**Kick-off: 24-port shielded Cat6A patch panel, 19 inch, 1U**

Our network installers need a shielded patch panel for floor cabinets. Building cables end for good at its rear, and patch cords plug in at its front. We plan 20,000 a year at a works cost of at most 55 euros, assembled.

**It must fit**
- EIA-310 rack: face 482.6 mm wide and at most 44 mm high, M6 fixings on 465.1 x 31.75 mm, everything behind the face through a 450 mm opening.
- Shallow cabinets: at most 130 mm deep, cables and earth lead apart.
- RJ45 plugs to IEC 60603-7.
- Screened four-pair cable, 6.5 to 8.5 mm across, with 22 to 26 AWG wires.
- The 110-type punch-down tool that installers carry, which strikes with about 150 N.

**It must do**
- Cat6A to 500 MHz on every port.
- Carry 0.75 A in every conductor, for power over Ethernet.
- Take a plug with at most 30 N, and hold it against a 50 N pull on the cord.
- Withstand a 50 N downward pull on any one tied building cable.
- Join every cable screen and plug screen to the rack's earth, with at most 0.1 ohm from a port's screen to the panel's earth point.
- Let an installer reach the terminations with a screwdriver while all 24 cables stay tied.
- Weigh at most 2 kg, since one person holds it up while driving the rack screws.

**Surroundings**
Dry indoor cabinets, -10 to +60 °C, no fan. Plastics must be rated UL 94 V-0.

**Our shop**
We make telecoms hardware from sheet metal and small mouldings. Mould tools must open straight, without side slides, and we have no welding cell.

# The design

**What the limits leave**

Twenty-four ports have to share a 450 mm opening. A jack with a metal skin is about 16 mm wide, so one row at 16.1 mm pitch takes 386 mm and fits. Two rows of twelve would barely fit the height, and the upper board would then cover the lower one's terminations. I take one row, in three banks of eight.

The loads are a 50 N pull on a cord, a 150 N tool blow straight down, and 50 N on a tied cable. The last two tip the whole panel about its face.

**One screened box, or 24 small ones**

Separate snap-in jacks would each need a metal shell round their terminations and a screen clamp inside it. Under the cost aim I prefer one box for all: a tray, a cover, and jacks soldered to boards. A single board for 24 ports would be over 400 mm long, and one bad joint would put all of it at risk. Three identical boards of 136 x 69.8 mm need one layout and can be tested separately.

The terminations stand upright behind the jacks, two four-wire blocks to a port. Putting all 48 in one row would leave only 2 mm between neighbouring ports' blocks, which invites crosstalk. I stagger alternate ports into two rows 26 mm apart. Clamps and ties follow, and the depth comes to 117.5 mm. A third row would add another 26 mm and break the 130 mm limit.

**Sheet metal**

The faceplate is 1.5 mm galvanised steel, stamped and powder coated. The tray is bare galvanised steel, because screens must bond to it, so the two are separate pieces. With no welding cell I join them with four 3.2 mm blind rivets through tabs on the faceplate. The cable pull and the panel's weight make about 7 Nm; a punch-down blow on the rear blocks, 70 mm behind the face, makes about 11 Nm with the weight. Over the 21.65 mm between rivets that is 508 N. At an end port nearly all of it falls on one side's two rivets, so each sees up to about 500 N, under half of the 1.1 kN or so that a steel blind rivet of this size bears in shear.

The tray is 1.2 mm and the cover 0.8 mm. Using 1.5 mm throughout would add about 0.45 kg and break the 2 kg limit. Both are cut in dies and folded on the brake. The tray is too thin to tap, so it takes clinched nuts and standoffs.

Behind the boards the tray steps up to a shelf at 17 mm. A 7.5 mm cable lying there has its middle at 20.75 mm, close to the wire slots' floor at 22 mm. The wires run almost level into the blocks.

**Getting in past tied cables**

A lid that lifts straight off would need screws along its front to close the seam. Instead the cover's front edge slides 8 mm under the faceplate's flange, and two screws hold its rear. It draws back 9 mm, which puts its rear wall at 105.8 mm, still ahead of the tie heads at 114 mm. Then it tips up over them. Its cable notches are open below, so the cables stay where they are.

Under a neighbour of the same depth the cover can only come off in front of the rack. Drawn back, it ends at 105.8 mm, so the panel must come forward by at least 106 mm; I allow 150 mm. An earth lead that just reached the rack's earth would hold the panel back. I therefore add 150 mm to a run of 270 mm and make the lead about 420 mm long. An earth point further off needs a longer one.

At 500 MHz the wavelength is 600 mm, and I want no seam round the cover open for more than a tenth of that. Seven spring tongues at 64 mm pitch, each 4 mm wide, leave 60 mm between them on the tray's lip. At the rear, teeth between the notches touch raised pips on the shelf.

**Clamping unequal cables**

One bar across all the cables would rest on the fattest and leave the thin ones loose. Twenty-four separate clamps would need 24 screws. I use twelve clamps of 0.25 mm stainless spring steel. The thumb screw pulls the foot hard onto the shelf, and each wing springs over its own cable.

**The jack**

The housing is unfilled nylon 6, moulded in a tool that opens along the plug's way. The plug's room comes from the front half of the tool, and the space behind the latch catches from the rear half, so no slide is needed. The two catches bear on 1.12 x 1.9 mm each, and 50 N makes 12 MPa.

That pull acts 13.75 mm above the board and tips the jack forward. Taken about the board's front edge, 12.9 mm ahead of the shield's rear pins, it lifts them with 53 N. Each pin, 1.4 x 0.25 mm, sees 76 MPa. The shield is nickel-plated brass, which solders well. Two of its fingers press on the plug's screen.

The eight contacts are gold-plated phosphor bronze hairpins, 0.5 x 0.45 mm. Eight alike would be simplest, but pair 3-6 straddles pair 4-5, and parallel springs would add to the coupling already in the plug. I turn pins 3 and 6 round, so that their current leaves rearward while the other six lead forward. I estimate 1.25 to 1.45 N a contact on a nominal plug, still to be tested. Facing plates on the four-layer board must cancel what the plug itself adds.

**The punch-down blow**

Each wire is driven into a 0.32 mm slot in a tinned phosphor bronze fork, narrower than the 0.40 mm copper of 26 AWG. The forks stand in polycarbonate blocks.

The blow then reaches the board. Between screws 48.3 mm apart, a 26 mm strip of 1.6 mm board would sag about 2 mm under 150 N, straining the solder at every wire. A moulded ABS grid under each board puts a rib on either side of every line of forks and carries the blow to the tray's floor.

**Bought parts and assembly**

Bought in are the standoffs, clinch nuts, rivets, screws, thumb screws and the earth lead's fittings.

Contacts go into the housings from behind and the shields on from the front; then each shield's rear flap is folded down. Forks are pressed into blocks. Jacks and blocks are soldered to the boards and tested. The tray gets its nuts and standoffs and is riveted to the faceplate. The supports drop over the standoffs. Each board is lowered behind the lip, slid forward under it, let down past the shelf, pushed on until its jacks fill the window, and screwed down. Clamps, thumb screws and earth lead follow, because a board passes low over the shelf on its way in. The cover goes on last.

**Check against the brief**

- Rack fit: met. The face is 482.6 x 43.65 mm, slots are on 465.1 x 31.75 mm, and the widest part behind is 445 mm.
- Depth: met, 117.5 mm.
- Mass: met, 1.82 kg.
- Plugs: the cavity follows IEC 60603-7. Eight contacts at 1.5 N on ramps of 19.5 to 22 degrees, with friction of 0.3, ask about 9 N before the latch; the 30 N limit is to be tested.
- Cord pull of 50 N: stresses are low; to be tested.
- Cable pull of 50 N: 143 MPa in the neck of a tie finger (50 N x 6.5 mm on 9.5 x 1.2 mm); to be tested.
- Tool and wires: to be tried with a real blade. I expect 22 AWG to bend the tines to their proof stress and leave the slot slightly wider. The grip left for a 26 AWG wire punched in afterwards is still to be calculated, and the tines reshaped if it is too weak.
- Cables: 6.5 to 8.5 mm fit, but one over 8 mm sets its wing a little; whether that wing still presses on a 6.5 mm cable fitted later must be worked out before release. Loosening a clamp also frees the neighbour's screen; we must ask the buyer whether he allows that, or give each cable its own clamp.
- Cat6A: missed by 1 dB on my estimate, and to be tested. I estimate 33 dB of near-end crosstalk loss at 500 MHz between the worst pairs, where 34 is needed. The boards' facing plates must be resized, and the first boards trimmed on a network analyser, before we claim the class.
- 0.75 A: 3.3 A/mm² in a jack contact; heating is to be tested.
- Earth, 0.1 ohm: to be tested. The shields' top tabs overlap the tray's edge by only about 0.04 mm, so I rely on the soldered path through board and standoffs.
- Access: met with two screws and all cables tied, but only where the space above the panel's rear is free, because the cover tips up there. Under a neighbour of the same depth it is missed. There the panel must come forward out of the rack with its cables still tied, which takes a loop of slack in each cable. The earth lead has its 150 mm to spare; the loop's length, and whether the rack's earth lies within the lead's 270 mm run, are to be worked out in a real cabinet. The screws are loose parts.
- Surroundings: the moulded plastics are V-0 grades that stand -10 to +60 °C; the earth lead's insulation must be bought to the same rating. Nothing is sealed, which a dry cabinet allows.
- Cost: not costed; quotes for 20,000 a year have to be set against the 55 euros before tools are ordered. The shared box, three like boards, one jack design, twin clamps and slide-free moulds serve it.

An RJ11 plug pushed into a port can bend the outer contacts for good. That stays open: either the outer contacts are reshaped to spring back from it, or the buyer agrees to a warning on the panel, which we must ask him.

**Open points**

The model below still lacks one change, which holds up its release:
- the new facing plates

design.py (build123d, millimetres) builds the pieces and their assembly, and ends with product, the parts list, where each made piece names the folder of its shop programs. Its other words: bodies: what moves as one, the first standing still; joins: how the copies of a body hold; joints: a tree, each at 0 in the pose drawn; after: joints that move first; holds_by: the pair that keeps a setting, or hand, or load; flexible: thin and springy; cables: drawn only; order: each copy with the way it comes from, and how far; show: about six seconds of the product at work; stands: false if it is held, hung or bolted down; mounted: what a wall, door or bench holds; set: formed after fitting; comes_out: pulls right out; yearly: how many are made in a year; spec: the ratings, loads, sizes and flows of such a product; turn: leaves its place by turning; tools: tool points with their payload.

FILE: design.py
"""Shielded 24-port Cat6A patch panel, 19 inch, 1U. The panel's face lies on y = 0."""
from math import radians, tan

from build123d import *


# Faceplate: EIA-310, 19 inch, 1U
PANEL_W, PANEL_H, EAR_R = 482.6, 43.65, 2.5
RACK_X, RACK_Z, SLOT_L, SLOT_W = 465.1, 31.75, 10.5, 7.5
FACE_T, BEND_R = 1.5, 1.2
FLANGE_W, RELIEF_W, RELIEF_D, RELIEF_R = 445, 2.5, 2.8, 1
FLANGE_D, BODY_W = 20, 440
TAB_W, TAB_H, TAB_R, TAB_RELIEF = 14, 18, 2, 2  # rivet tabs at the flanges' ends
TAB_X = BODY_W / 2 - FACE_T - BEND_R
RIVET_D, RIVET_HOLE, RIVET_Y, RIVET_Z = 3.2, 3.3, FLANGE_D - TAB_W / 2, 11
RIVET_ZS = (RIVET_Z, PANEL_H - RIVET_Z)
PAD_D, PAD_H, PAD_HOLE = 7.2, 0.4, 3.6  # embossed rivet seats, which lead the tray in
PAD_X = BODY_W / 2 - PAD_H

# Ports
BANK_PITCH, PORT_PITCH, PORTS = 137, 16.1, 8
WINDOW_W, WINDOW_H, WINDOW_Z, WINDOW_R = 129.8, 17.2, 21, 0.5
BANKS = [-BANK_PITCH, 0, BANK_PITCH]
BANK_PORTS = [(i - (PORTS - 1) / 2) * PORT_PITCH for i in range(PORTS)]
PORT_XS = [bank + x for bank in BANKS for x in BANK_PORTS]

# Tray
TRAY_T, RISER_Y, SHELF_Z, SHELF_END, SHELF_HALF = 1.2, 77.5, 17, 107.5, 201.5
TRAY_HALF = PAD_X - FACE_T - TRAY_T - BEND_R  # to where the side walls' bends begin
LIP_D, LIP_TOP, RAMP_L, RAMP_ANGLE = 15.2, 40.15, 4.4, 20  # the lip's edge is turned down to lead the cover in
WALL_YS, WALL_TOP, WING_END, WING_FOOT, WINDOW_PLAY = (4.5, 74), 40.75, 94, 5.5, 0.3  # the cover rides on the side walls
TIE_STEM, TIE_HEAD, TIE_HEAD_L, TIE_END = 9.5, 13.5, 3.5, 117.5  # the ties lie behind the cover's whole draw
LUG_W, LUG_Y, LUG_FOOT, LUG_SCREW_Z, LUG_RELIEF = 12, 96, 3, 9, 1.5
LUG_X, LUG_ROOT = TRAY_HALF - LUG_W / 2, LUG_Y - BEND_R - TRAY_T
CLAMP_Y, EARTH_AT = 86, (-203, 86)
CLAMP_XS = [x + PORT_PITCH / 2 for x in PORT_XS[::2]]
M3_SHANK, M4_SHANK, SHANK_L = 4.2, 5.4, 0.9  # self-clinching nuts
M3_NUTS = ([Pos(x, CLAMP_Y, SHELF_Z - TRAY_T) * Rot(X=180) for x in CLAMP_XS]
           + [Pos(x, LUG_Y - TRAY_T, LUG_SCREW_Z) * Rot(X=90) for x in (-LUG_X, LUG_X)])
M4_NUT = Pos(*EARTH_AT, SHELF_Z - TRAY_T) * Rot(X=180)

# Cover: it is drawn back clear of the faceplate's flange, tipped up over the cable ties, and taken away
COVER_T, COVER_FRONT, COVER_PLAY, COVER_HOLE, COVER_SCREW_L, CORNER_R = 0.8, 12, 0.8, 4.2, 5, 2
COVER_TOP, COVER_DRAW, COVER_TILT, COVER_TRAVEL = WALL_TOP + COVER_T, FLANGE_D - COVER_FRONT + 1, 15, 110
NOTCH_W, NOTCH_H, NOTCH_R, LEAD_ROOM, TOOTH_Z, TOOTH_R = 11, 10, 4, 7, SHELF_Z + 0.8, 1.5  # cable entries
NOTCHES = [(x, NOTCH_W) for x in PORT_XS[:-1] if x > 0] + [(PORT_XS[-1] + LEAD_ROOM / 2, NOTCH_W + LEAD_ROOM)]  # one half; the outermost has room for the earth lead

# Contacts along the cover's seams: tongues on the tray's lip, dimples on its side walls, teeth on pips of its shelf
TONGUE_W, TONGUE_L, TONGUE_SLIT, TONGUE_PITCH, DIMPLE_D = 4, 22, 1, 64, 2
TONGUE_XS = [i * TONGUE_PITCH for i in range(-3, 4)]
TOP_DIMPLES, TOP_DIMPLE_H = [(x + TONGUE_PITCH / 2, 16) for x in TONGUE_XS[:-1]], PANEL_H - FACE_T - COVER_TOP  # they bear under the flange
SKIRT_DIMPLE_YS, SKIRT_DIMPLE_Z, PIP_H = (40, 82), 12, 1.6
PIPS = [((a + b) / 2, LUG_Y - DIMPLE_D / 2 - (SHELF_Z + PIP_H - TOOTH_Z)) for a, b in zip(PORT_XS, PORT_XS[1:])]

# Board
BOARD_W, BOARD_YS, BOARD_T = 136, (3.2, 73), 1.6
STANDOFF_D, STANDOFF_H, BOARD_HOLE, SCREW_YS = 4.2, 10, 3.2, (24, 50)
BOARD_SCREWS = [(i * PORT_PITCH, y) for i in (-3, 0, 3) for y in SCREW_YS]
STANDOFFS = [(bank + x, y) for bank in BANKS for x, y in BOARD_SCREWS]
BOARD_Z = FACE_T + STANDOFF_H
BOARD_TOP = BOARD_Z + BOARD_T
TAIL_HOLE, FORK_HOLE, SHIELD_HOLE, PEG_HOLE, TAIL_L = 0.9, 1.3, 1.7, 2.5, 3

# Board support: a rib on either side of each line of forks takes the punch-down blow to the tray's floor
RIB_T, RIB_GAP, RIB_END, CROSS_RIB_H = 1.5, STANDOFF_D + 0.2, 72.5, 6
RIB_XS = [(i - PORTS / 2) * PORT_PITCH + side * (RIB_GAP + RIB_T) / 2 for i in range(PORTS + 1) for side in (-1, 1)]
CROSS_RIB_YS = (SCREW_YS[0] - (RIB_GAP + RIB_T) / 2, SCREW_YS[1] + (RIB_GAP + RIB_T) / 2, RIB_END - RIB_T / 2)

# Jack, from the middle of its face at the board's top: IEC 60603-7 (RJ45), latch upward
JACK_W, JACK_H = 15.4, 15.8
JACK_D, JACK_PARTING, DRAFT, JACK_WALL, CORE_W, CORE_R = 16, 9.7, 0.5, 1.1, 2.4, 0.35
PLUG_W, PLUG_H, PLUG_FLOOR, PLUG_STOP = 11.9, 6.8, 4.4, 8.7
LATCH_W, LATCH_Z, LEVER_W, LEVER_Z, CATCH_Y = 6.3, 12.8, 4.06, 14.7, 2.4
PLUG_Z = PLUG_FLOOR + PLUG_H / 2
COMB_W, COMB_YS, COMB_Z, COMB_TOP, COMB_SLOT, LEAD_IN = 8.6, (11, 12), 5.3, 9.8, 0.6, 0.08
WELL_W, WELL_FLOOR, WELL_FRONT, GUIDE_Y = 10, 0.8, 1.3, 1.8  # room for the springs
FLOOR_END, PRONG_END, PRONG_W = 9.3, 13.2, 1.5  # two prongs of the floor run on to the reverse contacts' tails
PEG_D, PEG_FLATS, PEG_L, PEG_X = PEG_HOLE + 0.09, 2.1, 2.5, 6.2
PEGS = [(-PEG_X, JACK_PARTING), (PEG_X, JACK_PARTING)]
SHIELD_T, MOUTH_W, MOUTH_H, MOUTH_MARGIN = 0.25, 12.8, 7.4, 0.35
FINGER_W, FINGER_X, FINGER_Y = 2, 5.75, 5.4
FINGER_ROOT, FINGER_SLIT = 6.3, 0.3  # a finger's root lies behind the cavity's side wall, which so takes a sideways push on the plug
FINGER_SPAN = 2 * (FINGER_ROOT + 1.5 * SHIELD_T)  # across the reliefs of both fingers' bends
SHIELD_LIP, SHIELD_NOTCH, SHIELD_RIM, FLAP_Z, SHIELD_PIN_W = 2.5, 2, 0.5, 0.5, 1.4
SHIELD_PINS = [(side * (JACK_W + SHIELD_T) / 2, y) for side, y in ((-1, 4.9), (1, 7.2))]  # hold the jack's front down as a plug is pushed home
FLAP_PINS = [(x, JACK_D + SHIELD_T / 2) for x in (-5.8, 5.8)]  # hold the jack's rear down against a pull on the cord
BOND_W, BOND_XS, BOND_ROOT, BOND_CREST, BOND_TIP, BOND_FRONT, BOND_SLIT = 3, (-4.8, 4.8), 10, 2.5, 1.5, 1, 0.3  # tabs that press on the tray's bare window edge

# Jack contacts. Pair 3-6 leaves the plug's blades rearward and the other pairs forward, so that they carry no current side by side
CONTACT_PITCH, CONTACT_W, CONTACT_T, CONTACT_R, CONTACT_RISE = 1.02, 0.5, 0.45, 0.9, 19.5
NOSE_W, LEG_Z, NOSE_Y, NOSE_Z, ARM_Y, TIP_Y = 0.7, 1.15, 1.6, 3.55, 3.5, 12.5
CREST_Y, CREST_Z, REVERSE_FALL, REVERSE_RAMP = 6.9, 5.85, 13, 22
REVERSE_LEG_Z, REVERSE_NOSE_Y, REVERSE_TIP_Y, REVERSE_YS = 1.05, 14.2, 1.45, (12.7, 11)
SHORT_PINS, LONG_PINS, REVERSE_PINS = (1, 4, 8), (2, 5, 7), (3, 6)
SHORT_TAIL, LONG_TAIL, REVERSE_TAIL = 7.2, 8.6, 11.5
PINS = {n: ((4.5 - n) * CONTACT_PITCH, SHORT_TAIL if n in SHORT_PINS else LONG_TAIL if n in LONG_PINS else REVERSE_TAIL) for n in range(1, 9)}

# Punch-down block and its forks: 110 type, 22 to 26 AWG
BLOCK_W, BLOCK_L, BLOCK_H, BLOCK_FLOOR = 6, 19, 13.6, 1.5
BLOCK_X, BLOCK_ROWS, FORK_PITCH, PAIR_PITCH = 7.5, (37, 63), 3.81, 9.5  # pairs and rows stand apart, against crosstalk
POCKET_W, POCKET_L, POCKET_HOLE, WIRE_SLOT, WIRE_Z, WIRE_MOUTH = 1.2, 3, 1.2, 1, 8.9, 2.8
TOWER_W, LEDGE_R = 3.8, 0.2  # a 110 blade straddles the towers and trims the wire on the ledge beside them
FORK_T, FORK_W, FORK_BARB, FORK_BARB_H, FORK_WAIST, FORK_TIP, FORK_H, FORK_TAIL = 0.4, 2.9, 3.1, 1, 1.7, 2.5, 10.6, 1
FORK_SLOT, FORK_ROOT, FORK_ROOT_R, FORK_WIRE, FORK_LEAD, FORK_MOUTH = 0.32, 3.5, 0.15, 8, 1.4, 1.7
FORK_YS = [(pair * PAIR_PITCH + wire * FORK_PITCH) / 2 for pair in (-1, 1) for wire in (-1, 1)]
BANK_BLOCKS = [(x + side * BLOCK_X, BLOCK_ROWS[i % 2]) for i, x in enumerate(BANK_PORTS) for side in (1, -1)]
BLOCKS = [(bank + x, y) for bank in BANKS for x, y in BANK_BLOCKS]

# Earth lead
PALM_T, BARREL_D, BARREL_BORE, BARREL_L, WASHER_T = 1.6, 4.2, 2.6, 7, 0.9
EARTH_LUG_L, RACK_LUG_L, RACK_LUG_AT = 14, 17, (210, 135)  # the lead has 150 to spare, for the panel to come forward

# Twin cable clamp: screwed down tight on the shelf, while each wing springs over a cable of its own
CLAMP_T, CLAMP_W, CLAMP_HOLE, ROOT_R, ARCH_R = 0.25, 10, 3.4, 1.5, 3.2
ROOT_X, ARCH_H, ARCH_END, WING_END_X, LEG_ANGLE, WING_ANGLE = 4.2, 6.2, 10.4, 12.2, 80, 50
CLAMP_LIFT, THUMB_L, M3_PITCH = 6, 10, 0.5  # the lift lets a cable of 8.5 in under a wing's tip

# Mid-lines of the bent sheets
FLANGE_LINE = [(FLANGE_D, FACE_T / 2), (FACE_T / 2, FACE_T / 2), (FACE_T / 2, PANEL_H - FACE_T / 2), (FLANGE_D, PANEL_H - FACE_T / 2)]
TAB_LINE = [(TAB_X - 2, FACE_T / 2), ((BODY_W - FACE_T) / 2, FACE_T / 2), ((BODY_W - FACE_T) / 2, TAB_H)]
TRAY_MID, LIP_MID, SHELF_MID = FACE_T + TRAY_T / 2, LIP_TOP - TRAY_T / 2, SHELF_Z - TRAY_T / 2
TRAY_LINE = [(LIP_D + RAMP_L, LIP_MID - RAMP_L * tan(radians(RAMP_ANGLE))), (LIP_D, LIP_MID), (TRAY_MID, LIP_MID), (TRAY_MID, TRAY_MID),
             (RISER_Y, TRAY_MID), (RISER_Y, SHELF_MID), (LUG_ROOT - LUG_RELIEF, SHELF_MID)]
WALL_MID = TRAY_HALF + BEND_R + TRAY_T / 2
WALL_LINE = [(-WALL_MID, WALL_TOP), (-WALL_MID, TRAY_MID), (WALL_MID, TRAY_MID), (WALL_MID, WALL_TOP)]
LUG_LINE = [TRAY_LINE[-1], (LUG_Y - TRAY_T / 2, SHELF_MID), (LUG_Y - TRAY_T / 2, LUG_FOOT)]
COVER_MID, SKIRT_MID = COVER_TOP - COVER_T / 2, PAD_X - FACE_T + COVER_PLAY + COVER_T / 2
COVER_HALF, SKIRT_YS = WALL_MID, (FLANGE_D + 1.2, LUG_Y - 2 * COVER_T)
COVER_LINE = [(COVER_FRONT, COVER_MID), (LUG_Y + COVER_T / 2, COVER_MID), (LUG_Y + COVER_T / 2, LUG_FOOT)]
SKIRT_LINE = [(-SKIRT_MID, LUG_FOOT), (-SKIRT_MID, COVER_MID), (SKIRT_MID, COVER_MID), (SKIRT_MID, LUG_FOOT)]
TONGUE_LINE = [(COVER_FRONT, LIP_TOP + COVER_T / 2), (COVER_FRONT + TONGUE_L, COVER_MID), (COVER_FRONT + TONGUE_L + TONGUE_SLIT, COVER_MID)]
SKIN = SHIELD_T / 2
SHIELD_LINE = [(SHIELD_LIP, -SKIN), (SKIN, -SKIN), (SKIN, JACK_H + SKIN), (JACK_D + SKIN, JACK_H + SKIN), (JACK_D + SKIN, FLAP_Z)]
SIDE_LINE = [(-JACK_W / 2 - SKIN, JACK_D), (-JACK_W / 2 - SKIN, SKIN), (JACK_W / 2 + SKIN, SKIN), (JACK_W / 2 + SKIN, JACK_D)]
FINGER_LINE = [(FINGER_SPAN / 2 + SHIELD_T, SKIN), (FINGER_ROOT, SKIN), (FINGER_X, FINGER_Y), (FINGER_X + SKIN, FINGER_Y + 0.6)]
BOND_Z = WINDOW_Z + WINDOW_H / 2 + WINDOW_PLAY - BOARD_TOP - SKIN + 0.05
BOND_LINE = [(BOND_TIP, JACK_H + SKIN + 0.1), (BOND_CREST, BOND_Z), (BOND_ROOT, JACK_H + SKIN), (BOND_ROOT + BOND_SLIT, JACK_H + SKIN)]
WING = [(ROOT_X, CLAMP_T / 2), (ROOT_X + ARCH_H / tan(radians(LEG_ANGLE)), ARCH_H + CLAMP_T / 2), (ARCH_END, ARCH_H + CLAMP_T / 2),
        (WING_END_X, ARCH_H + CLAMP_T / 2 - (WING_END_X - ARCH_END) * tan(radians(WING_ANGLE)))]
CLAMP_LINE = [(-x, z) for x, z in WING[::-1]] + WING
CLAMP_RADII = [ARCH_R, ARCH_R, ROOT_R, ROOT_R, ARCH_R, ARCH_R]

LOW = (Align.CENTER, Align.MIN)
UP = (Align.CENTER, Align.CENTER, Align.MIN)
DOWN = (Align.CENTER, Align.CENTER, Align.MAX)


def arm_z(y):
    """Height of the middle of a jack contact's rising arm."""
    return NOSE_Z + (y - NOSE_Y) * tan(radians(CONTACT_RISE))


def reverse_z(y):
    """Height of the middle of a reverse contact, on either side of its crest."""
    return CREST_Z - abs(y - CREST_Y) * tan(radians(REVERSE_FALL if y > CREST_Y else REVERSE_RAMP))


def forward_lines(tail_y):
    """Mid-line of a contact from its tail to its tip, and of the part round its nose that is wider."""
    nose = [(NOSE_Y, LEG_Z), (NOSE_Y, NOSE_Z)]
    return [(tail_y, -TAIL_L), (tail_y, LEG_Z), *nose, (TIP_Y, arm_z(TIP_Y))], [(ARM_Y, LEG_Z), *nose, (ARM_Y, arm_z(ARM_Y))]


def reverse_lines():
    nose = [(REVERSE_NOSE_Y, REVERSE_LEG_Z), (REVERSE_NOSE_Y, reverse_z(REVERSE_NOSE_Y))]
    return ([(REVERSE_TAIL, -TAIL_L), (REVERSE_TAIL, REVERSE_LEG_Z), *nose, (CREST_Y, CREST_Z), (REVERSE_TIP_Y, reverse_z(REVERSE_TIP_Y))],
            [(REVERSE_YS[0], REVERSE_LEG_Z), *nose, (REVERSE_YS[1], reverse_z(REVERSE_YS[1]))])


def bent(line, t, radii):
    """Section of a sheet t thick along its mid-line, with inside radii at the bends."""
    radii = radii if isinstance(radii, list) else [radii] * (len(line) - 2)
    with BuildSketch() as section:
        with BuildLine():
            FilletPolyline(line, radius=[r + t / 2 for r in radii])
        trace(line_width=t)
    return section.sketch


def across(y):
    """The upright plane at depth y; its x and y are the product's x and z, and it faces the front."""
    return Plane.XZ.offset(-y)


def emboss(places, d, h, t):
    """Round bosses in the part being built, whose sheet is t thick; each place lies on the face that they rise from."""
    for z, mode in ((0, Mode.ADD), (-t, Mode.SUBTRACT)):
        add([place * Pos(Z=z) * Solid.make_cone(d / 2 + h, d / 2, h) for place in places], mode=mode)


def make_faceplate():
    with BuildPart() as plate:
        with BuildSketch(Plane.YZ):
            add(bent(FLANGE_LINE, FACE_T, BEND_R))
        extrude(amount=FLANGE_W / 2)
        with BuildSketch(across(FACE_T)) as ear:
            with Locations((FLANGE_W / 2, 0)):
                Rectangle((PANEL_W - FLANGE_W) / 2, PANEL_H, align=Align.MIN)
            fillet(ear.vertices().group_by(Axis.X)[-1], EAR_R)
            with Locations([((FLANGE_W + RELIEF_W) / 2, z) for z in (0, PANEL_H)]):
                SlotOverall(2 * RELIEF_D, RELIEF_W, rotation=90, mode=Mode.SUBTRACT)  # bend reliefs
            fillet([v for v in ear.vertices() if abs(v.X - FLANGE_W / 2 - RELIEF_W) < 0.01 and abs(v.Y - PANEL_H / 2) > PANEL_H / 2 - 0.01], RELIEF_R)
            with Locations((RACK_X / 2, PANEL_H / 2)), GridLocations(0, RACK_Z, 1, 2):
                SlotOverall(SLOT_L, SLOT_W, mode=Mode.SUBTRACT)
        extrude(amount=FACE_T)
        with BuildSketch():
            with Locations((TAB_X, FLANGE_D - TAB_W)):
                Rectangle(FLANGE_W, TAB_W, align=Align.MIN)
            with Locations((FLANGE_W / 2, FLANGE_D - TAB_W - TAB_RELIEF / 2)):
                SlotOverall(FLANGE_W - 2 * (TAB_X - TAB_RELIEF), TAB_RELIEF)
        extrude(amount=PANEL_H, mode=Mode.SUBTRACT)
        with BuildSketch(across(FLANGE_D)):
            add(bent(TAB_LINE, FACE_T, BEND_R))
            mirror(about=Plane.XZ.offset(-PANEL_H / 2))
        extrude(amount=TAB_W)
        fillet(plate.edges().filter_by(Axis.X).filter_by_position(Axis.Z, TAB_H - 0.1, PANEL_H - TAB_H + 0.1), TAB_R)
        emboss([Pos(BODY_W / 2 - FACE_T, RIVET_Y, z) * Rot(Y=-90) for z in RIVET_ZS], PAD_D, PAD_H, FACE_T)
        with BuildSketch(Plane.YZ), Locations([(RIVET_Y, z) for z in RIVET_ZS]):
            Circle(PAD_HOLE / 2)
        extrude(amount=BODY_W, mode=Mode.SUBTRACT)
        mirror(about=Plane.YZ)
        with BuildSketch(across(FACE_T)), Locations([(x, WINDOW_Z) for x in BANKS]):
            RectangleRounded(WINDOW_W, WINDOW_H, WINDOW_R)
        extrude(amount=FACE_T, mode=Mode.SUBTRACT)
    return plate.part

def make_tray():
    with BuildPart() as tray:
        with BuildSketch(Plane.YZ):
            add(bent(TRAY_LINE, TRAY_T, BEND_R))
        extrude(amount=TRAY_HALF, both=True)
        with BuildSketch(across(WALL_YS[1])):
            add(bent(WALL_LINE, TRAY_T, BEND_R))
        extrude(amount=WALL_YS[1] - WALL_YS[0])
        with BuildSketch(Plane.YZ.offset(-WALL_MID), Plane.YZ.offset(WALL_MID)), Locations((WALL_YS[1], WING_FOOT)):
            Rectangle(WING_END - WALL_YS[1], WALL_TOP - WING_FOOT, align=Align.MIN)  # the walls run on beside the shelf
        extrude(amount=TRAY_T / 2, both=True)
        short = tray.edges().filter_by(Axis.X).filter_by(lambda edge: edge.length < 2 * TRAY_T)
        fillet(short.group_by(Axis.Z)[-1] + short.group_by(Axis.Y)[-1].group_by(Axis.Z)[0], CORNER_R)
        with BuildSketch(Plane.YZ.offset(-LUG_X), Plane.YZ.offset(LUG_X)):
            add(bent(LUG_LINE, TRAY_T, BEND_R))
        extrude(amount=LUG_W / 2, both=True)
        fillet(tray.edges().filter_by(Axis.Y).group_by(Axis.Y)[-1], CORNER_R)
        with BuildSketch(Plane.XY.offset(SHELF_Z)):  # the shelf behind the cover, and its tie fingers
            with Locations((0, LUG_ROOT - LUG_RELIEF)):
                Rectangle(2 * SHELF_HALF, SHELF_END - LUG_ROOT + LUG_RELIEF, align=LOW)
            with Locations([(x, SHELF_END) for x in PORT_XS]):
                Rectangle(TIE_STEM, TIE_END - SHELF_END, align=LOW)
            with Locations([(x, TIE_END - TIE_HEAD_L / 2) for x in PORT_XS]):
                RectangleRounded(TIE_HEAD, TIE_HEAD_L, TRAY_T)
        extrude(amount=-TRAY_T)
        emboss([Pos(x, y, SHELF_Z) for x, y in PIPS], DIMPLE_D, PIP_H, TRAY_T)
        with BuildSketch(across(FACE_T + TRAY_T)), Locations([(x, WINDOW_Z) for x in BANKS]):
            RectangleRounded(WINDOW_W + 2 * WINDOW_PLAY, WINDOW_H + 2 * WINDOW_PLAY, WINDOW_R)
        extrude(amount=TRAY_T, mode=Mode.SUBTRACT)
        with BuildSketch(Plane.XY.offset(FACE_T)), Locations(STANDOFFS):
            Circle(STANDOFF_D / 2)
        extrude(amount=TRAY_T, mode=Mode.SUBTRACT)
        with BuildSketch(Plane.YZ), Locations([(RIVET_Y, z) for z in RIVET_ZS]):
            Circle(RIVET_HOLE / 2)
        extrude(amount=BODY_W, both=True, mode=Mode.SUBTRACT)
        for d, places in ((M3_SHANK, M3_NUTS), (M4_SHANK, M4_NUT)):
            with Locations(places):
                Cylinder(d / 2, TRAY_T, align=DOWN, mode=Mode.SUBTRACT)
    return tray.part

def make_cover():
    with BuildPart() as cover:
        with BuildSketch(Plane.YZ):
            add(bent(COVER_LINE, COVER_T, COVER_T))
        extrude(amount=COVER_HALF, both=True)
        with BuildSketch(across(SKIRT_YS[1])):
            add(bent(SKIRT_LINE, COVER_T, COVER_T))
        extrude(amount=SKIRT_YS[1] - SKIRT_YS[0])
        fillet([edge for axis in (Axis.Y, Axis.Z) for edge in cover.edges().group_by(axis)[0] if edge.length < 2 * COVER_T], CORNER_R)
        with BuildSketch(across(LUG_Y + COVER_T)):
            Rectangle(2 * NOTCHES[-1][0], TOOTH_Z, align=LOW)
            for x, w in NOTCHES:
                with Locations((-x, -NOTCH_R), (x, -NOTCH_R)):
                    RectangleRounded(w, SHELF_Z + NOTCH_H + NOTCH_R, NOTCH_R, align=LOW)
            with Locations([(x, LUG_SCREW_Z) for x in (-LUG_X, LUG_X)]):
                Circle(COVER_HOLE / 2)
        extrude(amount=COVER_T, mode=Mode.SUBTRACT)
        fillet(cover.edges().filter_by(Axis.Y).filter_by_position(Axis.Z, TOOTH_Z - 0.01, TOOTH_Z + 0.01), TOOTH_R)
        with BuildSketch(Plane.XY.offset(WALL_TOP)), Locations([(x, COVER_FRONT) for x in TONGUE_XS]):
            Rectangle(TONGUE_W + 2 * TONGUE_SLIT, TONGUE_L + TONGUE_SLIT, align=LOW)
        extrude(amount=COVER_T, mode=Mode.SUBTRACT)
        with BuildSketch(*[Plane.YZ.offset(x) for x in TONGUE_XS]):
            add(bent(TONGUE_LINE, COVER_T, COVER_T))
        extrude(amount=TONGUE_W / 2, both=True)
        emboss([Pos(x, y, COVER_TOP) for x, y in TOP_DIMPLES], DIMPLE_D, TOP_DIMPLE_H, COVER_T)
        emboss([Pos(side * (SKIRT_MID - COVER_T / 2), y, SKIRT_DIMPLE_Z) * Rot(Y=-side * 90) for side in (-1, 1) for y in SKIRT_DIMPLE_YS], DIMPLE_D, COVER_PLAY, COVER_T)
    return cover.part


def make_board():
    with BuildPart() as board:
        with BuildSketch():
            with Locations((0, BOARD_YS[0])):
                RectangleRounded(BOARD_W, BOARD_YS[1] - BOARD_YS[0], 1, align=LOW)
            with Locations(BOARD_SCREWS):
                Circle(BOARD_HOLE / 2, mode=Mode.SUBTRACT)
            for d, holes in ((TAIL_HOLE, PINS.values()), (SHIELD_HOLE, SHIELD_PINS + FLAP_PINS), (PEG_HOLE, PEGS)):
                with Locations([(port + x, y) for port in BANK_PORTS for x, y in holes]):
                    Circle(d / 2, mode=Mode.SUBTRACT)
            with Locations([(x, row + y) for x, row in BANK_BLOCKS for y in FORK_YS]):
                Circle(FORK_HOLE / 2, mode=Mode.SUBTRACT)
        extrude(amount=BOARD_T)
    return board.part


def make_support():
    front = CROSS_RIB_YS[0] - RIB_T / 2
    with BuildPart() as support:
        with BuildSketch(), Locations([(x, front) for x in RIB_XS]):
            Rectangle(RIB_T, RIB_END - front, align=LOW)
        extrude(amount=STANDOFF_H - TRAY_T, taper=DRAFT)
        with BuildSketch(), Locations([(0, y) for y in CROSS_RIB_YS]):
            Rectangle(2 * RIB_XS[-1], RIB_T)  # low enough for the solder tails to pass
        extrude(amount=CROSS_RIB_H, taper=DRAFT)
    return support.part


def plug_room():
    """What the plug and the shield's fingers take of a jack housing: RJ45."""
    flare = 2 * PLUG_STOP * tan(radians(DRAFT))
    with BuildPart() as room:
        for w, h, depth in ((PLUG_W + flare, PLUG_H + flare, PLUG_STOP), (COMB_W, PLUG_H + flare, COMB_YS[0]), (FINGER_SPAN, FINGER_W + 0.4, FINGER_Y + 1.5)):
            with BuildSketch(Plane.XZ.reverse()), Locations((0, -PLUG_Z)):
                Rectangle(w, h)
            extrude(amount=depth, taper=DRAFT)
        with BuildSketch(across(CATCH_Y)), Locations((0, PLUG_Z)):
            Rectangle(LATCH_W, LATCH_Z - PLUG_Z, align=LOW)
            Rectangle(LEVER_W, LEVER_Z - PLUG_Z, align=LOW)
        extrude(amount=CATCH_Y)
    return room.part


def flared(w, length, lead):
    """A slot w wide along +y, whose mouth at the origin opens out over the length lead."""
    side = [(w / 2 + LEAD_IN, 0), (w / 2, lead), (w / 2, length)]
    return side + [(-x, y) for x, y in side[::-1]]


def tail_notches():  # they grip the contacts' tails until these are soldered
    with BuildPart() as notches:
        with BuildSketch():
            with Locations((0, FLOOR_END)):
                Rectangle(WELL_W, JACK_D - FLOOR_END, align=LOW)
            with Locations([(PINS[n][0], FLOOR_END) for n in REVERSE_PINS]):
                Rectangle(PRONG_W, PRONG_END - FLOOR_END, align=LOW, mode=Mode.SUBTRACT)
            for n, (x, y) in PINS.items():
                mouth, front = (PRONG_END, y) if n in REVERSE_PINS else (FLOOR_END, y - CONTACT_R)
                with Locations((x, mouth)):
                    Polygon(flared(CONTACT_W - 0.06, mouth - front + CONTACT_T / 2, 0.4), align=None, rotation=180)
        extrude(amount=LEG_Z)
    return notches.part


def ribbed_peg(length):  # its four ribs crush in the board's hole
    with BuildPart() as peg:
        Cylinder(PEG_D / 2, length, align=UP)
        chamfer(peg.edges().sort_by(Axis.Z)[0], 0.3)
        Box(PEG_FLATS, PEG_FLATS, length, rotation=(0, 0, 45), align=UP, mode=Mode.INTERSECT)
    return peg.part


def make_jack_housing():
    flare = (JACK_D - CATCH_Y) * tan(radians(DRAFT))
    roof, inside, peg = LEVER_Z + flare, JACK_W - 2 * JACK_WALL, ribbed_peg(PEG_L + WELL_FLOOR / 2)
    with BuildPart() as housing:
        for depth in (JACK_PARTING - SHIELD_T, JACK_PARTING - JACK_D):
            with BuildSketch(across(JACK_PARTING)):
                Rectangle(JACK_W, JACK_H, align=LOW)
            extrude(amount=depth, taper=DRAFT)
        chamfer(housing.faces().filter_by(Plane.XZ).edges(), SHIELD_T)
        with Locations([(x, y, -PEG_L) for x, y in PEGS]):
            add(peg)
        add(plug_room(), mode=Mode.SUBTRACT)
        cores = [  # x, floor, width, height and front end of each hollow that is cored from behind
                 (0, JACK_WALL, inside, roof - JACK_WALL, COMB_YS[1]),  # rear pocket
                 (0, WELL_FLOOR, WELL_W, PLUG_FLOOR + 0.2 - WELL_FLOOR, GUIDE_Y),  # spring well
                 (0, WELL_FLOOR, COMB_W, COMB_Z - WELL_FLOOR, COMB_YS[0]),  # under the comb
                 (0, COMB_TOP, LATCH_W + 2 * flare, roof - COMB_TOP, CATCH_Y),  # room behind the catches
                 *[(side * (inside - CORE_W) / 2, roof - CORE_W, CORE_W, CORE_W, WELL_FRONT) for side in (-1, 1)]]
        for x, z, w, h, front in cores:
            with BuildSketch(across(JACK_D)), Locations((x, z)):
                RectangleRounded(w, h, CORE_R, align=LOW)
            extrude(amount=JACK_D - front, taper=DRAFT, mode=Mode.SUBTRACT)
        with BuildSketch(across(COMB_YS[1])), Locations([(PINS[n][0], COMB_Z - 0.1) for n in SHORT_PINS + LONG_PINS]):
            Polygon(flared(COMB_SLOT, arm_z(COMB_YS[1]) + CONTACT_T - COMB_Z, 0.4), align=None)  # slots that keep the tips apart; the reverse contacts' crests snap in under the comb
        extrude(amount=COMB_YS[1] - COMB_YS[0], mode=Mode.SUBTRACT)
        with BuildSketch(across(GUIDE_Y)), Locations([(x, LEG_Z - CONTACT_T / 2) for x, _ in PINS.values()]):
            Rectangle(NOSE_W + 0.07, PLUG_FLOOR, align=LOW)  # grooves that keep the noses apart
        extrude(amount=GUIDE_Y - WELL_FRONT, mode=Mode.SUBTRACT)
        add(tail_notches(), mode=Mode.SUBTRACT)
    return housing.part


def make_jack_shield(line=SHIELD_LINE, flap_angle=-90):
    """Lip, face, top and rear flap in one strip; two sides; four solder pins; two fingers in the mouth; two tabs on top."""
    with BuildPart() as shield:
        with BuildSketch(Plane.YZ):
            add(bent(line, SHIELD_T, SHIELD_T))
        extrude(amount=JACK_W / 2 - SHIELD_T, both=True)
        with BuildSketch(Plane.XY.offset(SHIELD_RIM)):
            add(bent(SIDE_LINE, SHIELD_T, SHIELD_T))
        extrude(amount=JACK_H - 2 * SHIELD_RIM)
        with Locations([(x, y, SHIELD_RIM) for x, y in SHIELD_PINS]):
            Box(SHIELD_T, SHIELD_PIN_W, TAIL_L + SHIELD_RIM, align=DOWN)
        with BuildSketch(*[Plane.YZ.offset(x) for x, _ in FLAP_PINS]), Locations(line[-1]):
            Rectangle(TAIL_L + FLAP_Z, SHIELD_T, flap_angle, align=(Align.MIN, Align.CENTER))
        extrude(amount=SHIELD_PIN_W / 2, both=True)
        with BuildSketch(across(SHIELD_NOTCH)), Locations((0, PLUG_Z)):
            Rectangle(MOUTH_W, MOUTH_H)
            Rectangle(FINGER_SPAN, FINGER_W + 2 * FINGER_SLIT)
            Rectangle(LATCH_W + 2 * MOUTH_MARGIN, LATCH_Z + MOUTH_MARGIN - PLUG_Z, align=LOW)
            Rectangle(LEVER_W + 2 * MOUTH_MARGIN, JACK_H, align=LOW)
        extrude(amount=SHIELD_NOTCH, mode=Mode.SUBTRACT)
        with BuildSketch(Plane.XY.offset(PLUG_Z)):
            add(bent(FINGER_LINE, SHIELD_T, SHIELD_T))
            mirror(about=Plane.YZ)
        extrude(amount=FINGER_W / 2, both=True)
        with BuildSketch(Plane.XY.offset(JACK_H)), Locations([(x, BOND_FRONT) for x in BOND_XS]):
            Rectangle(BOND_W + 2 * BOND_SLIT, BOND_ROOT + BOND_SLIT - BOND_FRONT, align=LOW)
        extrude(amount=SHIELD_T, mode=Mode.SUBTRACT)
        with BuildSketch(*[Plane.YZ.offset(x) for x in BOND_XS]):
            add(bent(BOND_LINE, SHIELD_T, SHIELD_T))
        extrude(amount=BOND_W / 2, both=True)
    return shield.part


def make_contact(line, nose):
    """A hairpin spring, wider round its nose."""
    with BuildPart() as contact:
        for mid_line, w in ((line, CONTACT_W), (nose, NOSE_W)):
            with BuildSketch(Plane.YZ):
                add(bent(mid_line, CONTACT_T, CONTACT_R))
            extrude(amount=w / 2, both=True)
    return contact.part


def make_short_contact():
    return make_contact(*forward_lines(SHORT_TAIL))


def make_long_contact():
    return make_contact(*forward_lines(LONG_TAIL))


def make_reverse_contact():
    return make_contact(*reverse_lines())


def make_block():
    mouth = BLOCK_H - WIRE_MOUTH / 2
    with BuildPart() as block:
        with BuildSketch():
            RectangleRounded(BLOCK_W, BLOCK_L, 0.8)
        extrude(amount=BLOCK_H, taper=DRAFT)
        with BuildSketch(Plane.XZ) as ledges:
            top = TOWER_W / 2 - (BLOCK_H - WIRE_Z) * tan(radians(DRAFT))
            Polygon((TOWER_W / 2, WIRE_Z), (BLOCK_W, WIRE_Z), (BLOCK_W, BLOCK_H), (top, BLOCK_H), align=None)
            fillet(ledges.vertices().group_by(Axis.Y)[0].sort_by(Axis.X)[0], LEDGE_R)
            mirror(about=Plane.YZ)
        extrude(amount=BLOCK_L, both=True, mode=Mode.SUBTRACT)
        flare = 2 * (BLOCK_H - BLOCK_FLOOR) * tan(radians(DRAFT))
        for y in FORK_YS:
            with BuildSketch(Plane.XY.offset(BLOCK_H).reverse()), Locations((0, y)):
                RectangleRounded(POCKET_W + flare, POCKET_L + flare, CORE_R)  # the fork stands square to the wire
            extrude(amount=BLOCK_H - BLOCK_FLOOR, taper=DRAFT, mode=Mode.SUBTRACT)
        with Locations([(0, y) for y in FORK_YS]):
            Cylinder(POCKET_HOLE / 2, BLOCK_FLOOR, align=UP, mode=Mode.SUBTRACT)
        side = [(WIRE_SLOT / 2, WIRE_Z), (WIRE_SLOT / 2 + 0.05, mouth), (WIRE_MOUTH / 2, BLOCK_H)]
        with BuildSketch(Plane.YZ) as slots:
            with Locations([(y, 0) for y in FORK_YS]):
                Polygon(side + [(-y, z) for y, z in side[::-1]], align=None)  # wire slots
            fillet(slots.vertices().group_by(Axis.Y)[0], CORE_R)
        extrude(amount=BLOCK_W, both=True, mode=Mode.SUBTRACT)
    return block.part


def fork_outline():
    """Half of a fork, from its tail past its shoulder, barb and tine down into its slot."""
    tail = -BLOCK_FLOOR - TAIL_L
    return [(FORK_TAIL / 4, tail), (FORK_TAIL / 2, tail + 0.5), (FORK_TAIL / 2, 0), (FORK_W / 2, 0), (FORK_BARB / 2, FORK_BARB_H), (FORK_W / 2, FORK_BARB_H),
            (FORK_W / 2, FORK_ROOT), (FORK_WAIST / 2, FORK_WIRE), (FORK_TIP / 2, FORK_H), (FORK_MOUTH / 2, FORK_H), (FORK_SLOT / 2, FORK_H - FORK_LEAD), (FORK_SLOT / 2, FORK_ROOT)]


def make_fork():
    half = fork_outline()
    with BuildPart() as fork:
        with BuildSketch(Plane.XZ) as blade:
            Polygon(half + [(-x, z) for x, z in half[::-1]], align=None)
            fillet([v for v in blade.vertices() if abs(v.X) < FORK_SLOT and abs(v.Y - FORK_ROOT) < 0.01], FORK_ROOT_R)
        extrude(amount=FORK_T / 2, both=True)
    return fork.part


def make_clamp():
    with BuildPart() as clamp:
        with BuildSketch(Plane.XZ):
            add(bent(CLAMP_LINE, CLAMP_T, CLAMP_RADII))
        extrude(amount=CLAMP_W / 2, both=True)
        Hole(CLAMP_HOLE / 2)
    return clamp.part

def make_thumb_screw(d=3, length=THUMB_L, head=8, knurl=6, height=14, collar=6):
    with BuildPart() as screw:
        with Locations((0, 0, height)):
            Cylinder(head / 2, knurl, align=DOWN)
            with PolarLocations(head / 2, 24):
                Box(0.5, 0.5, knurl, rotation=(0, 0, 45), align=DOWN, mode=Mode.SUBTRACT)
            Box(head, 0.8, 1, align=DOWN, mode=Mode.SUBTRACT)
        Cylinder(collar / 2, height - knurl, align=UP)
        Cylinder(d / 2, length, align=DOWN)
    return screw.part


def make_pan_screw(d, length, head, height):  # ISO 7045
    with BuildPart() as screw:
        Cylinder(head / 2, height, align=UP)
        fillet(screw.edges().sort_by(Axis.Z)[-1], height / 2)
        Cylinder(d / 2, length, align=DOWN)
        with Locations((0, 0, height)), PolarLocations(0, 2, angular_range=180):
            Box(d, d / 4, height / 2, align=DOWN, mode=Mode.SUBTRACT)
    return screw.part


def make_standoff():  # its flush hexagon head is left off
    with BuildPart() as standoff:
        Cylinder(STANDOFF_D / 2, STANDOFF_H, align=UP)
        Hole(1.5)
    return standoff.part


def make_clinch_nut(d, shank, body, height):  # its serrated ring and undercut are left off
    with BuildPart() as nut:
        Cylinder(body / 2, height, align=UP)
        Cylinder(shank / 2, SHANK_L, align=DOWN)
        Hole(d / 2)
    return nut.part


def make_rivet(head=6.7, crown=1.3, bulb=4.6):  # drawn set, in one piece with its mandrel
    with BuildPart() as rivet:
        Cylinder(head / 2, crown, align=UP)
        fillet(rivet.edges().sort_by(Axis.Z)[-1], 0.85)
        Cylinder(RIVET_D / 2, FACE_T + TRAY_T, align=DOWN)
        with Locations((0, 0, -FACE_T - TRAY_T)):
            Cone(RIVET_D / 2, bulb / 2, RIVET_D, align=DOWN)
        with Locations((0, 0, crown)):
            Hole(1, depth=1)
    return rivet.part


def make_ring_lug(hole, ring, length):  # drawn uncrimped
    neck = Plane.YZ.offset(length - BARREL_L)
    with BuildPart() as lug:
        with BuildSketch():
            Circle(ring / 2)
            Rectangle(ring / 2 + 0.1, ring, align=(Align.MIN, Align.CENTER))
            Circle(hole / 2, mode=Mode.SUBTRACT)
        extrude(amount=PALM_T)
        for plane, w, h, r in ((Plane.YZ.offset(ring / 2), ring, PALM_T, PALM_T / 5), (neck, BARREL_D, BARREL_D, BARREL_D / 2 - 0.02)):
            with BuildSketch(plane):
                RectangleRounded(w, h, r, align=LOW)
        loft()
        with BuildSketch(neck), Locations((0, BARREL_D / 2)):
            Circle(BARREL_D / 2)
            Circle(BARREL_BORE / 2, mode=Mode.SUBTRACT)
        extrude(amount=BARREL_L)
        with Locations((length - BARREL_L + BARREL_BORE / 2, 0, BARREL_D)):
            Cylinder(0.8, BARREL_D, mode=Mode.SUBTRACT)  # to see that the wire is home
    return lug.part


def make_lock_washer(outer=7.6, inner=4.1):  # DIN 127, drawn pressed flat
    with BuildPart() as washer:
        Cylinder(outer / 2, WASHER_T, align=UP)
        Hole(inner / 2)
        with Locations((outer / 2, 0)):
            Box(outer / 2, 0.3, WASHER_T, align=UP, mode=Mode.SUBTRACT)
    return washer.part

if __name__ == "__main__":
    board, housing, shield, block, fork = make_board(), make_jack_housing(), make_jack_shield(), make_block(), make_fork()
    short, long, reverse = make_short_contact(), make_long_contact(), make_reverse_contact()
    support, clamp, thumb_screw = make_support(), make_clamp(), make_thumb_screw()
    board_screw, cover_screw = make_pan_screw(3, 6, 5.6, 2.4), make_pan_screw(3, COVER_SCREW_L, 5.6, 2.4)
    standoff, nut, rivet = make_standoff(), make_clinch_nut(3, M3_SHANK, 6.3, 1.5), make_rivet()
    assembly = Compound(children=[
        make_faceplate(),  # Faceplate-1
        make_tray(),  # Tray-1
        make_cover(),  # Cover-1
        *[Pos(side * PAD_X, RIVET_Y, z) * Rot(Y=side * 90) * rivet for side in (-1, 1) for z in RIVET_ZS],  # Rivet
        *[Pos(x, y, FACE_T) * standoff for x, y in STANDOFFS],  # Standoff
        *[place * nut for place in M3_NUTS],  # Clinch nut
        M4_NUT * make_clinch_nut(4, M4_SHANK, 7.9, 2),  # Earth nut-1
        *[Pos(x, 0, FACE_T + TRAY_T) * support for x in BANKS],  # Board support
        *[Pos(x, 0, BOARD_Z) * board for x in BANKS],  # Board
        *[Pos(x, y, BOARD_TOP) * board_screw for x, y in STANDOFFS],  # Board screw
        *[Pos(x, 0, BOARD_TOP) * housing for x in PORT_XS],  # Jack housing
        *[Pos(x, 0, BOARD_TOP) * shield for x in PORT_XS],  # Jack shield
        *[Pos(x + PINS[n][0], 0, BOARD_TOP) * short for x in PORT_XS for n in SHORT_PINS],  # Short contact
        *[Pos(x + PINS[n][0], 0, BOARD_TOP) * long for x in PORT_XS for n in LONG_PINS],  # Long contact
        *[Pos(x + PINS[n][0], 0, BOARD_TOP) * reverse for x in PORT_XS for n in REVERSE_PINS],  # Reverse contact
        *[Pos(x, y, BOARD_TOP) * block for x, y in BLOCKS],  # Punch-down block
        *[Pos(x, row + y, BOARD_TOP + BLOCK_FLOOR) * Rot(Z=90) * fork for x, row in BLOCKS for y in FORK_YS],  # IDC contact
        *[Pos(x, CLAMP_Y, SHELF_Z) * clamp for x in CLAMP_XS],  # Cable clamp
        *[Pos(x, CLAMP_Y, SHELF_Z + CLAMP_T) * thumb_screw for x in CLAMP_XS],  # Thumb screw
        *[Pos(x, LUG_Y + COVER_T, LUG_SCREW_Z) * Rot(X=-90) * cover_screw for x in (-LUG_X, LUG_X)],  # Cover screw
        Pos(*EARTH_AT, SHELF_Z) * Rot(Z=90) * make_ring_lug(4.3, 8, EARTH_LUG_L),  # Earth lug-1
        Pos(*EARTH_AT, SHELF_Z + PALM_T) * make_lock_washer(),  # Lock washer-1
        Pos(*EARTH_AT, SHELF_Z + PALM_T + WASHER_T) * make_pan_screw(4, 6, 8, 3.1),  # Earth screw-1
        Pos(*RACK_LUG_AT) * Rot(Z=180) * make_ring_lug(6.5, 11, RACK_LUG_L),  # Rack lug-1
    ])


def copies(piece, count, group=0):
    """Names of the copies in one of the equal groups of a piece."""
    return [f"{piece}-{group * count + i + 1}" for i in range(count)]


def contacts(port):
    return copies("Short contact", 3, port) + copies("Long contact", 3, port) + copies("Reverse contact", 2, port)


def board_steps(bank):
    jacks, blocks = range(bank * PORTS, (bank + 1) * PORTS), range(2 * bank * PORTS, 2 * (bank + 1) * PORTS)
    return [*[{"group": f"jack {i + 1}", "steps": [
                {"put": [f"Jack housing-{i + 1}"]},
                {"put": contacts(i), "from": [0, 1, 0], "travel": 18},
                {"put": [f"Jack shield-{i + 1}"], "from": [0, -1, 0], "travel": 35}]} for i in jacks],
            *[{"group": f"block {i + 1}", "steps": [
                {"put": [f"Punch-down block-{i + 1}"]},
                {"put": copies("IDC contact", 4, i), "from": [0, 0, 1], "travel": 18}]} for i in blocks],
            {"group": f"board {bank + 1}", "steps": [
                {"put": [f"Board-{bank + 1}"]},
                *[{"put": [f"@jack {i + 1}"], "from": [0, 0, 1], "travel": 22} for i in jacks],
                *[{"put": [f"@block {i + 1}"], "from": [0, 0, 1], "travel": 22} for i in blocks]]},
            {"put": [f"@board {bank + 1}"], "path": [[0, 3.2, 0], [0, 0, 7.1], [0, 17.2, 0], [0, 0, 30]]}]


N_PORTS, N_CLAMPS, N_STANDOFFS = len(PORT_XS), len(CLAMP_XS), len(STANDOFFS)
LIFT_TURN, SCREW_TURN = 360 * CLAMP_LIFT / M3_PITCH, 360 * (COVER_SCREW_L + 1) / M3_PITCH
UNSCREWED = {"cover screw 1": SCREW_TURN, "cover screw 2": SCREW_TURN}
OPEN = {**UNSCREWED, "cover.slide": COVER_TRAVEL}
CLAMPS = range(1, N_CLAMPS + 1)

product = {
    "name": "Shielded 24-port Cat6A patch panel, 19 inch 1U",
    "yearly": 20000,
    "pieces": {
        "Faceplate": {"folder": "faceplate", "material": "galvanised steel DX51D", "finish": "#252528 paint"},  # powder coat, bare zinc where it bonds
        "Tray": {"folder": "tray", "material": "galvanised steel DX51D", "finish": "zinc steel"},
        "Cover": {"folder": "cover", "material": "galvanised steel DX51D", "finish": "zinc steel"},
        "Board": {"folder": "board", "material": "FR4", "finish": "green plastic"},
        "Board support": {"folder": "support", "material": "ABS V0", "finish": "black plastic"},
        "Jack housing": {"folder": "jack_housing", "material": "PA6 V0", "finish": "black plastic"},  # unfilled, for the ribs between the contacts; a pallet keeps the solder wave off its pegs
        "Jack shield": {"folder": "jack_shield", "material": "brass C260", "finish": "nickel", "set": True},
        "Short contact": {"folder": "short_contact", "material": "phosphor bronze", "finish": "gold", "flexible": True},
        "Long contact": {"folder": "long_contact", "material": "phosphor bronze", "finish": "gold", "flexible": True},
        "Reverse contact": {"folder": "reverse_contact", "material": "phosphor bronze", "finish": "gold", "flexible": True},
        "Punch-down block": {"folder": "block", "material": "PC V0", "finish": "white plastic"},
        "IDC contact": {"folder": "fork", "material": "phosphor bronze", "finish": "tin"},
        "Cable clamp": {"folder": "clamp", "material": "stainless spring steel 301", "finish": "stainless steel"},
        "Thumb screw": {"bought": "slotted knurled thumb screw M3 x 10, with collar, head 8 x 14", "material": "stainless steel 303", "finish": "stainless steel", "grams": 4.5,
                        "threads": [{"male": True, "d": 3, "pitch": M3_PITCH, "from": [0, 0, 0], "to": [0, 0, -THUMB_L]}]},
        "Rivet": {"bought": "steel blind rivet 3.2 x 6, dome, zinc steel, grip 0.5 to 3", "material": "mild steel", "finish": "zinc steel", "grams": 0.6, "set": True},
        "Standoff": {"bought": "STANDOFF M3x10"},
        "Clinch nut": {"bought": "CLINCH M3"},
        "Earth nut": {"bought": "CLINCH M4"},
        "Board screw": {"bought": "ISO7045 M3x6"},
        "Cover screw": {"bought": "ISO7045 M3x5"},
        "Earth screw": {"bought": "ISO7045 M4x6"},
        "Lock washer": {"bought": "spring lock washer M4, DIN 127 B, 4.1 x 7.6 x 0.9", "material": "spring steel", "finish": "zinc steel", "grams": 0.2},
        "Earth lug": {"bought": "bare ring terminal 2.5 mm2, M4", "material": "copper", "finish": "tin", "grams": 1.2},
        "Rack lug": {"bought": "bare ring terminal 2.5 mm2, M6", "material": "copper", "finish": "tin", "grams": 1.7},
    },
    "bodies": {"chassis": ["Faceplate-1", "Tray-1"], "cover": ["Cover-1"],
               **{f"cover screw {i}": [f"Cover screw-{i}"] for i in (1, 2)},
               **{f"thumb screw {i}": [f"Thumb screw-{i}"] for i in CLAMPS},
               **{f"clamp {i}": [f"Cable clamp-{i}"] for i in CLAMPS}},
    "joins": [# clinched: the sheet flows into an undercut of each, so the shank has no interference
              *[[name, "Tray-1", "press"] for name in [*copies("Standoff", N_STANDOFFS), *copies("Clinch nut", len(M3_NUTS)), "Earth nut-1"]],
              # tails, ribbed pegs and barbs grip only until the board is soldered; the solder then holds them
              *[[name, f"Jack housing-{i + 1}", "press"] for i in range(N_PORTS) for name in [*contacts(i), f"Board-{i // PORTS + 1}"]],
              *[[name, f"Punch-down block-{i + 1}", "press"] for i in range(len(BLOCKS)) for name in copies("IDC contact", 4, i)],
              *[[name, f"Board-{i // PORTS + 1}", "solder"] for i in range(N_PORTS)
                for name in [f"Jack shield-{i + 1}", *contacts(i), *copies("IDC contact", 8, i)]]],
    "joints": [
        *[{"name": f"cover screw {i + 1}", "type": "screw", "on": "chassis", "moves": f"cover screw {i + 1}", "at": [x, LUG_Y, LUG_SCREW_Z], "axis": [0, 1, 0],
           "pitch": M3_PITCH, "range": [0, SCREW_TURN], "comes_out": True} for i, x in enumerate((-LUG_X, LUG_X))],
        {"name": "cover", "type": "turn-slide", "on": "chassis", "moves": "cover", "at": [0, COVER_FRONT, WALL_TOP], "axis": [0, 1, 0], "about": [1, 0, 0],
         "range": {"slide": [0, COVER_TRAVEL], "turn": [0, COVER_TILT]}, "comes_out": True, "holds_by": "hand", "after": {**UNSCREWED, "cover.slide": COVER_DRAW}},
        *[{"name": f"thumb screw {i}", "type": "screw", "on": "chassis", "moves": f"thumb screw {i}", "at": [x, CLAMP_Y, SHELF_Z], "axis": [0, 0, 1],
           "pitch": M3_PITCH, "range": [0, 360 * THUMB_L / M3_PITCH], "comes_out": True, "after": OPEN} for i, x in zip(CLAMPS, CLAMP_XS)],
        # a slackened clamp also turns on its screw
        *[{"name": f"clamp {i}", "type": "slide", "on": "chassis", "moves": f"clamp {i}", "at": [x, CLAMP_Y, SHELF_Z], "axis": [0, 0, 1], "range": [0, CLAMP_LIFT],
           "after": {**OPEN, f"thumb screw {i}": LIFT_TURN}, "holds_by": [f"Thumb screw-{i}", f"Cable clamp-{i}"]} for i, x in zip(CLAMPS, CLAMP_XS)]],
    "cables": [{"d": 3.6, "finish": "#8fb020 plastic", "through": [  # earth lead, 2.5 mm2, green and yellow, crimped into both lugs before it is fitted
        ["chassis", [EARTH_AT[0], EARTH_AT[1] + EARTH_LUG_L, SHELF_Z + BARREL_D / 2], [0, 1, 0]],
        ["chassis", [EARTH_AT[0], TIE_END, SHELF_Z + BARREL_D / 2], [0, 1, 0]],
        ["chassis", [EARTH_AT[0] + 50, RACK_LUG_AT[1], BARREL_D / 2], [1, 0, 0]],
        ["chassis", [RACK_LUG_AT[0] - RACK_LUG_L, RACK_LUG_AT[1], BARREL_D / 2], [1, 0, 0]]]}],
    "order": [
        {"put": ["Tray-1"]},
        {"put": [*copies("Standoff", N_STANDOFFS), *copies("Clinch nut", N_CLAMPS), "Earth nut-1"], "from": [0, 0, -1], "travel": 20},
        {"put": copies("Clinch nut", len(M3_NUTS))[N_CLAMPS:], "from": [0, -1, 0], "travel": 10},
        {"put": ["Faceplate-1"], "from": [0, -1, 0], "travel": 30},
        *[{"put": copies("Rivet", 2, i), "from": [side, 0, 0], "travel": 12} for i, side in enumerate((-1, 1))],
        {"put": copies("Board support", len(BANKS)), "from": [0, 0, 1], "travel": 45},
        *[step for bank in range(len(BANKS)) for step in board_steps(bank)],
        *[{"put": names, "from": [0, 0, 1], "travel": 40} for names in (
            copies("Board screw", N_STANDOFFS), copies("Cable clamp", N_CLAMPS), copies("Thumb screw", N_CLAMPS),
            ["Earth lug-1"], ["Lock washer-1"], ["Earth screw-1"], ["Rack lug-1"])],
        {"put": ["Cover-1"], "path": [[0, COVER_DRAW, 0], [0, 0, 45]]},
        {"put": copies("Cover screw", 2), "from": [0, 1, 0], "travel": 15}],
    "show": [
        {"move": UNSCREWED, "seconds": 0.6},
        *[{"move": move, "seconds": 0.45} for move in ({"cover.slide": COVER_DRAW}, {"cover.turn": COVER_TILT}, {"cover.slide": COVER_TRAVEL})],
        {"move": {f"thumb screw {i}": LIFT_TURN for i in CLAMPS}, "seconds": 0.7},
        {"move": {f"clamp {i}": CLAMP_LIFT for i in CLAMPS}, "seconds": 0.5},
        {"move": {f"clamp {i}": 0 for i in CLAMPS}, "seconds": 0.5},
        {"move": {f"thumb screw {i}": 0 for i in CLAMPS}, "seconds": 0.7},
        *[{"move": move, "seconds": 0.45} for move in ({"cover.slide": COVER_DRAW}, {"cover.turn": 0}, {"cover.slide": 0})],
        {"move": {"cover screw 1": 0, "cover screw 2": 0}, "seconds": 0.6}],
    "stands": False,
    "mounted": ["Faceplate-1"],
    "spec": {"size": [PANEL_W, None, PANEL_H], "grams": 1815,  # passive: no supply, air or coolant of its own
             "mates": [["Faceplate-1", "rack 19 1U"], ["Jack housing-1", "RJ45 jack"]],
             "swap": {"pull": [0, -1, 0], "grip": "Faceplate-1", "tools": True},  # after its cables, its earth lead and the rack's four screws are undone
             "amps": {"Short contact-1": 0.75, "Long contact-1": 0.75, "Reverse contact-1": 0.75, "IDC contact-1": 0.75},
             "loads": [{"on": "Jack housing-1", "newtons": 50, "way": [0, -1, 0], "at": [PORT_XS[0], CATCH_Y, BOARD_TOP + LATCH_Z]},
                       {"on": "Punch-down block-27", "newtons": 150, "way": [0, 0, -1]},
                       {"on": "Tray-1", "newtons": 50, "way": [0, 0, -1], "at": [PORT_PITCH / 2, TIE_END, SHELF_Z]}]},
}
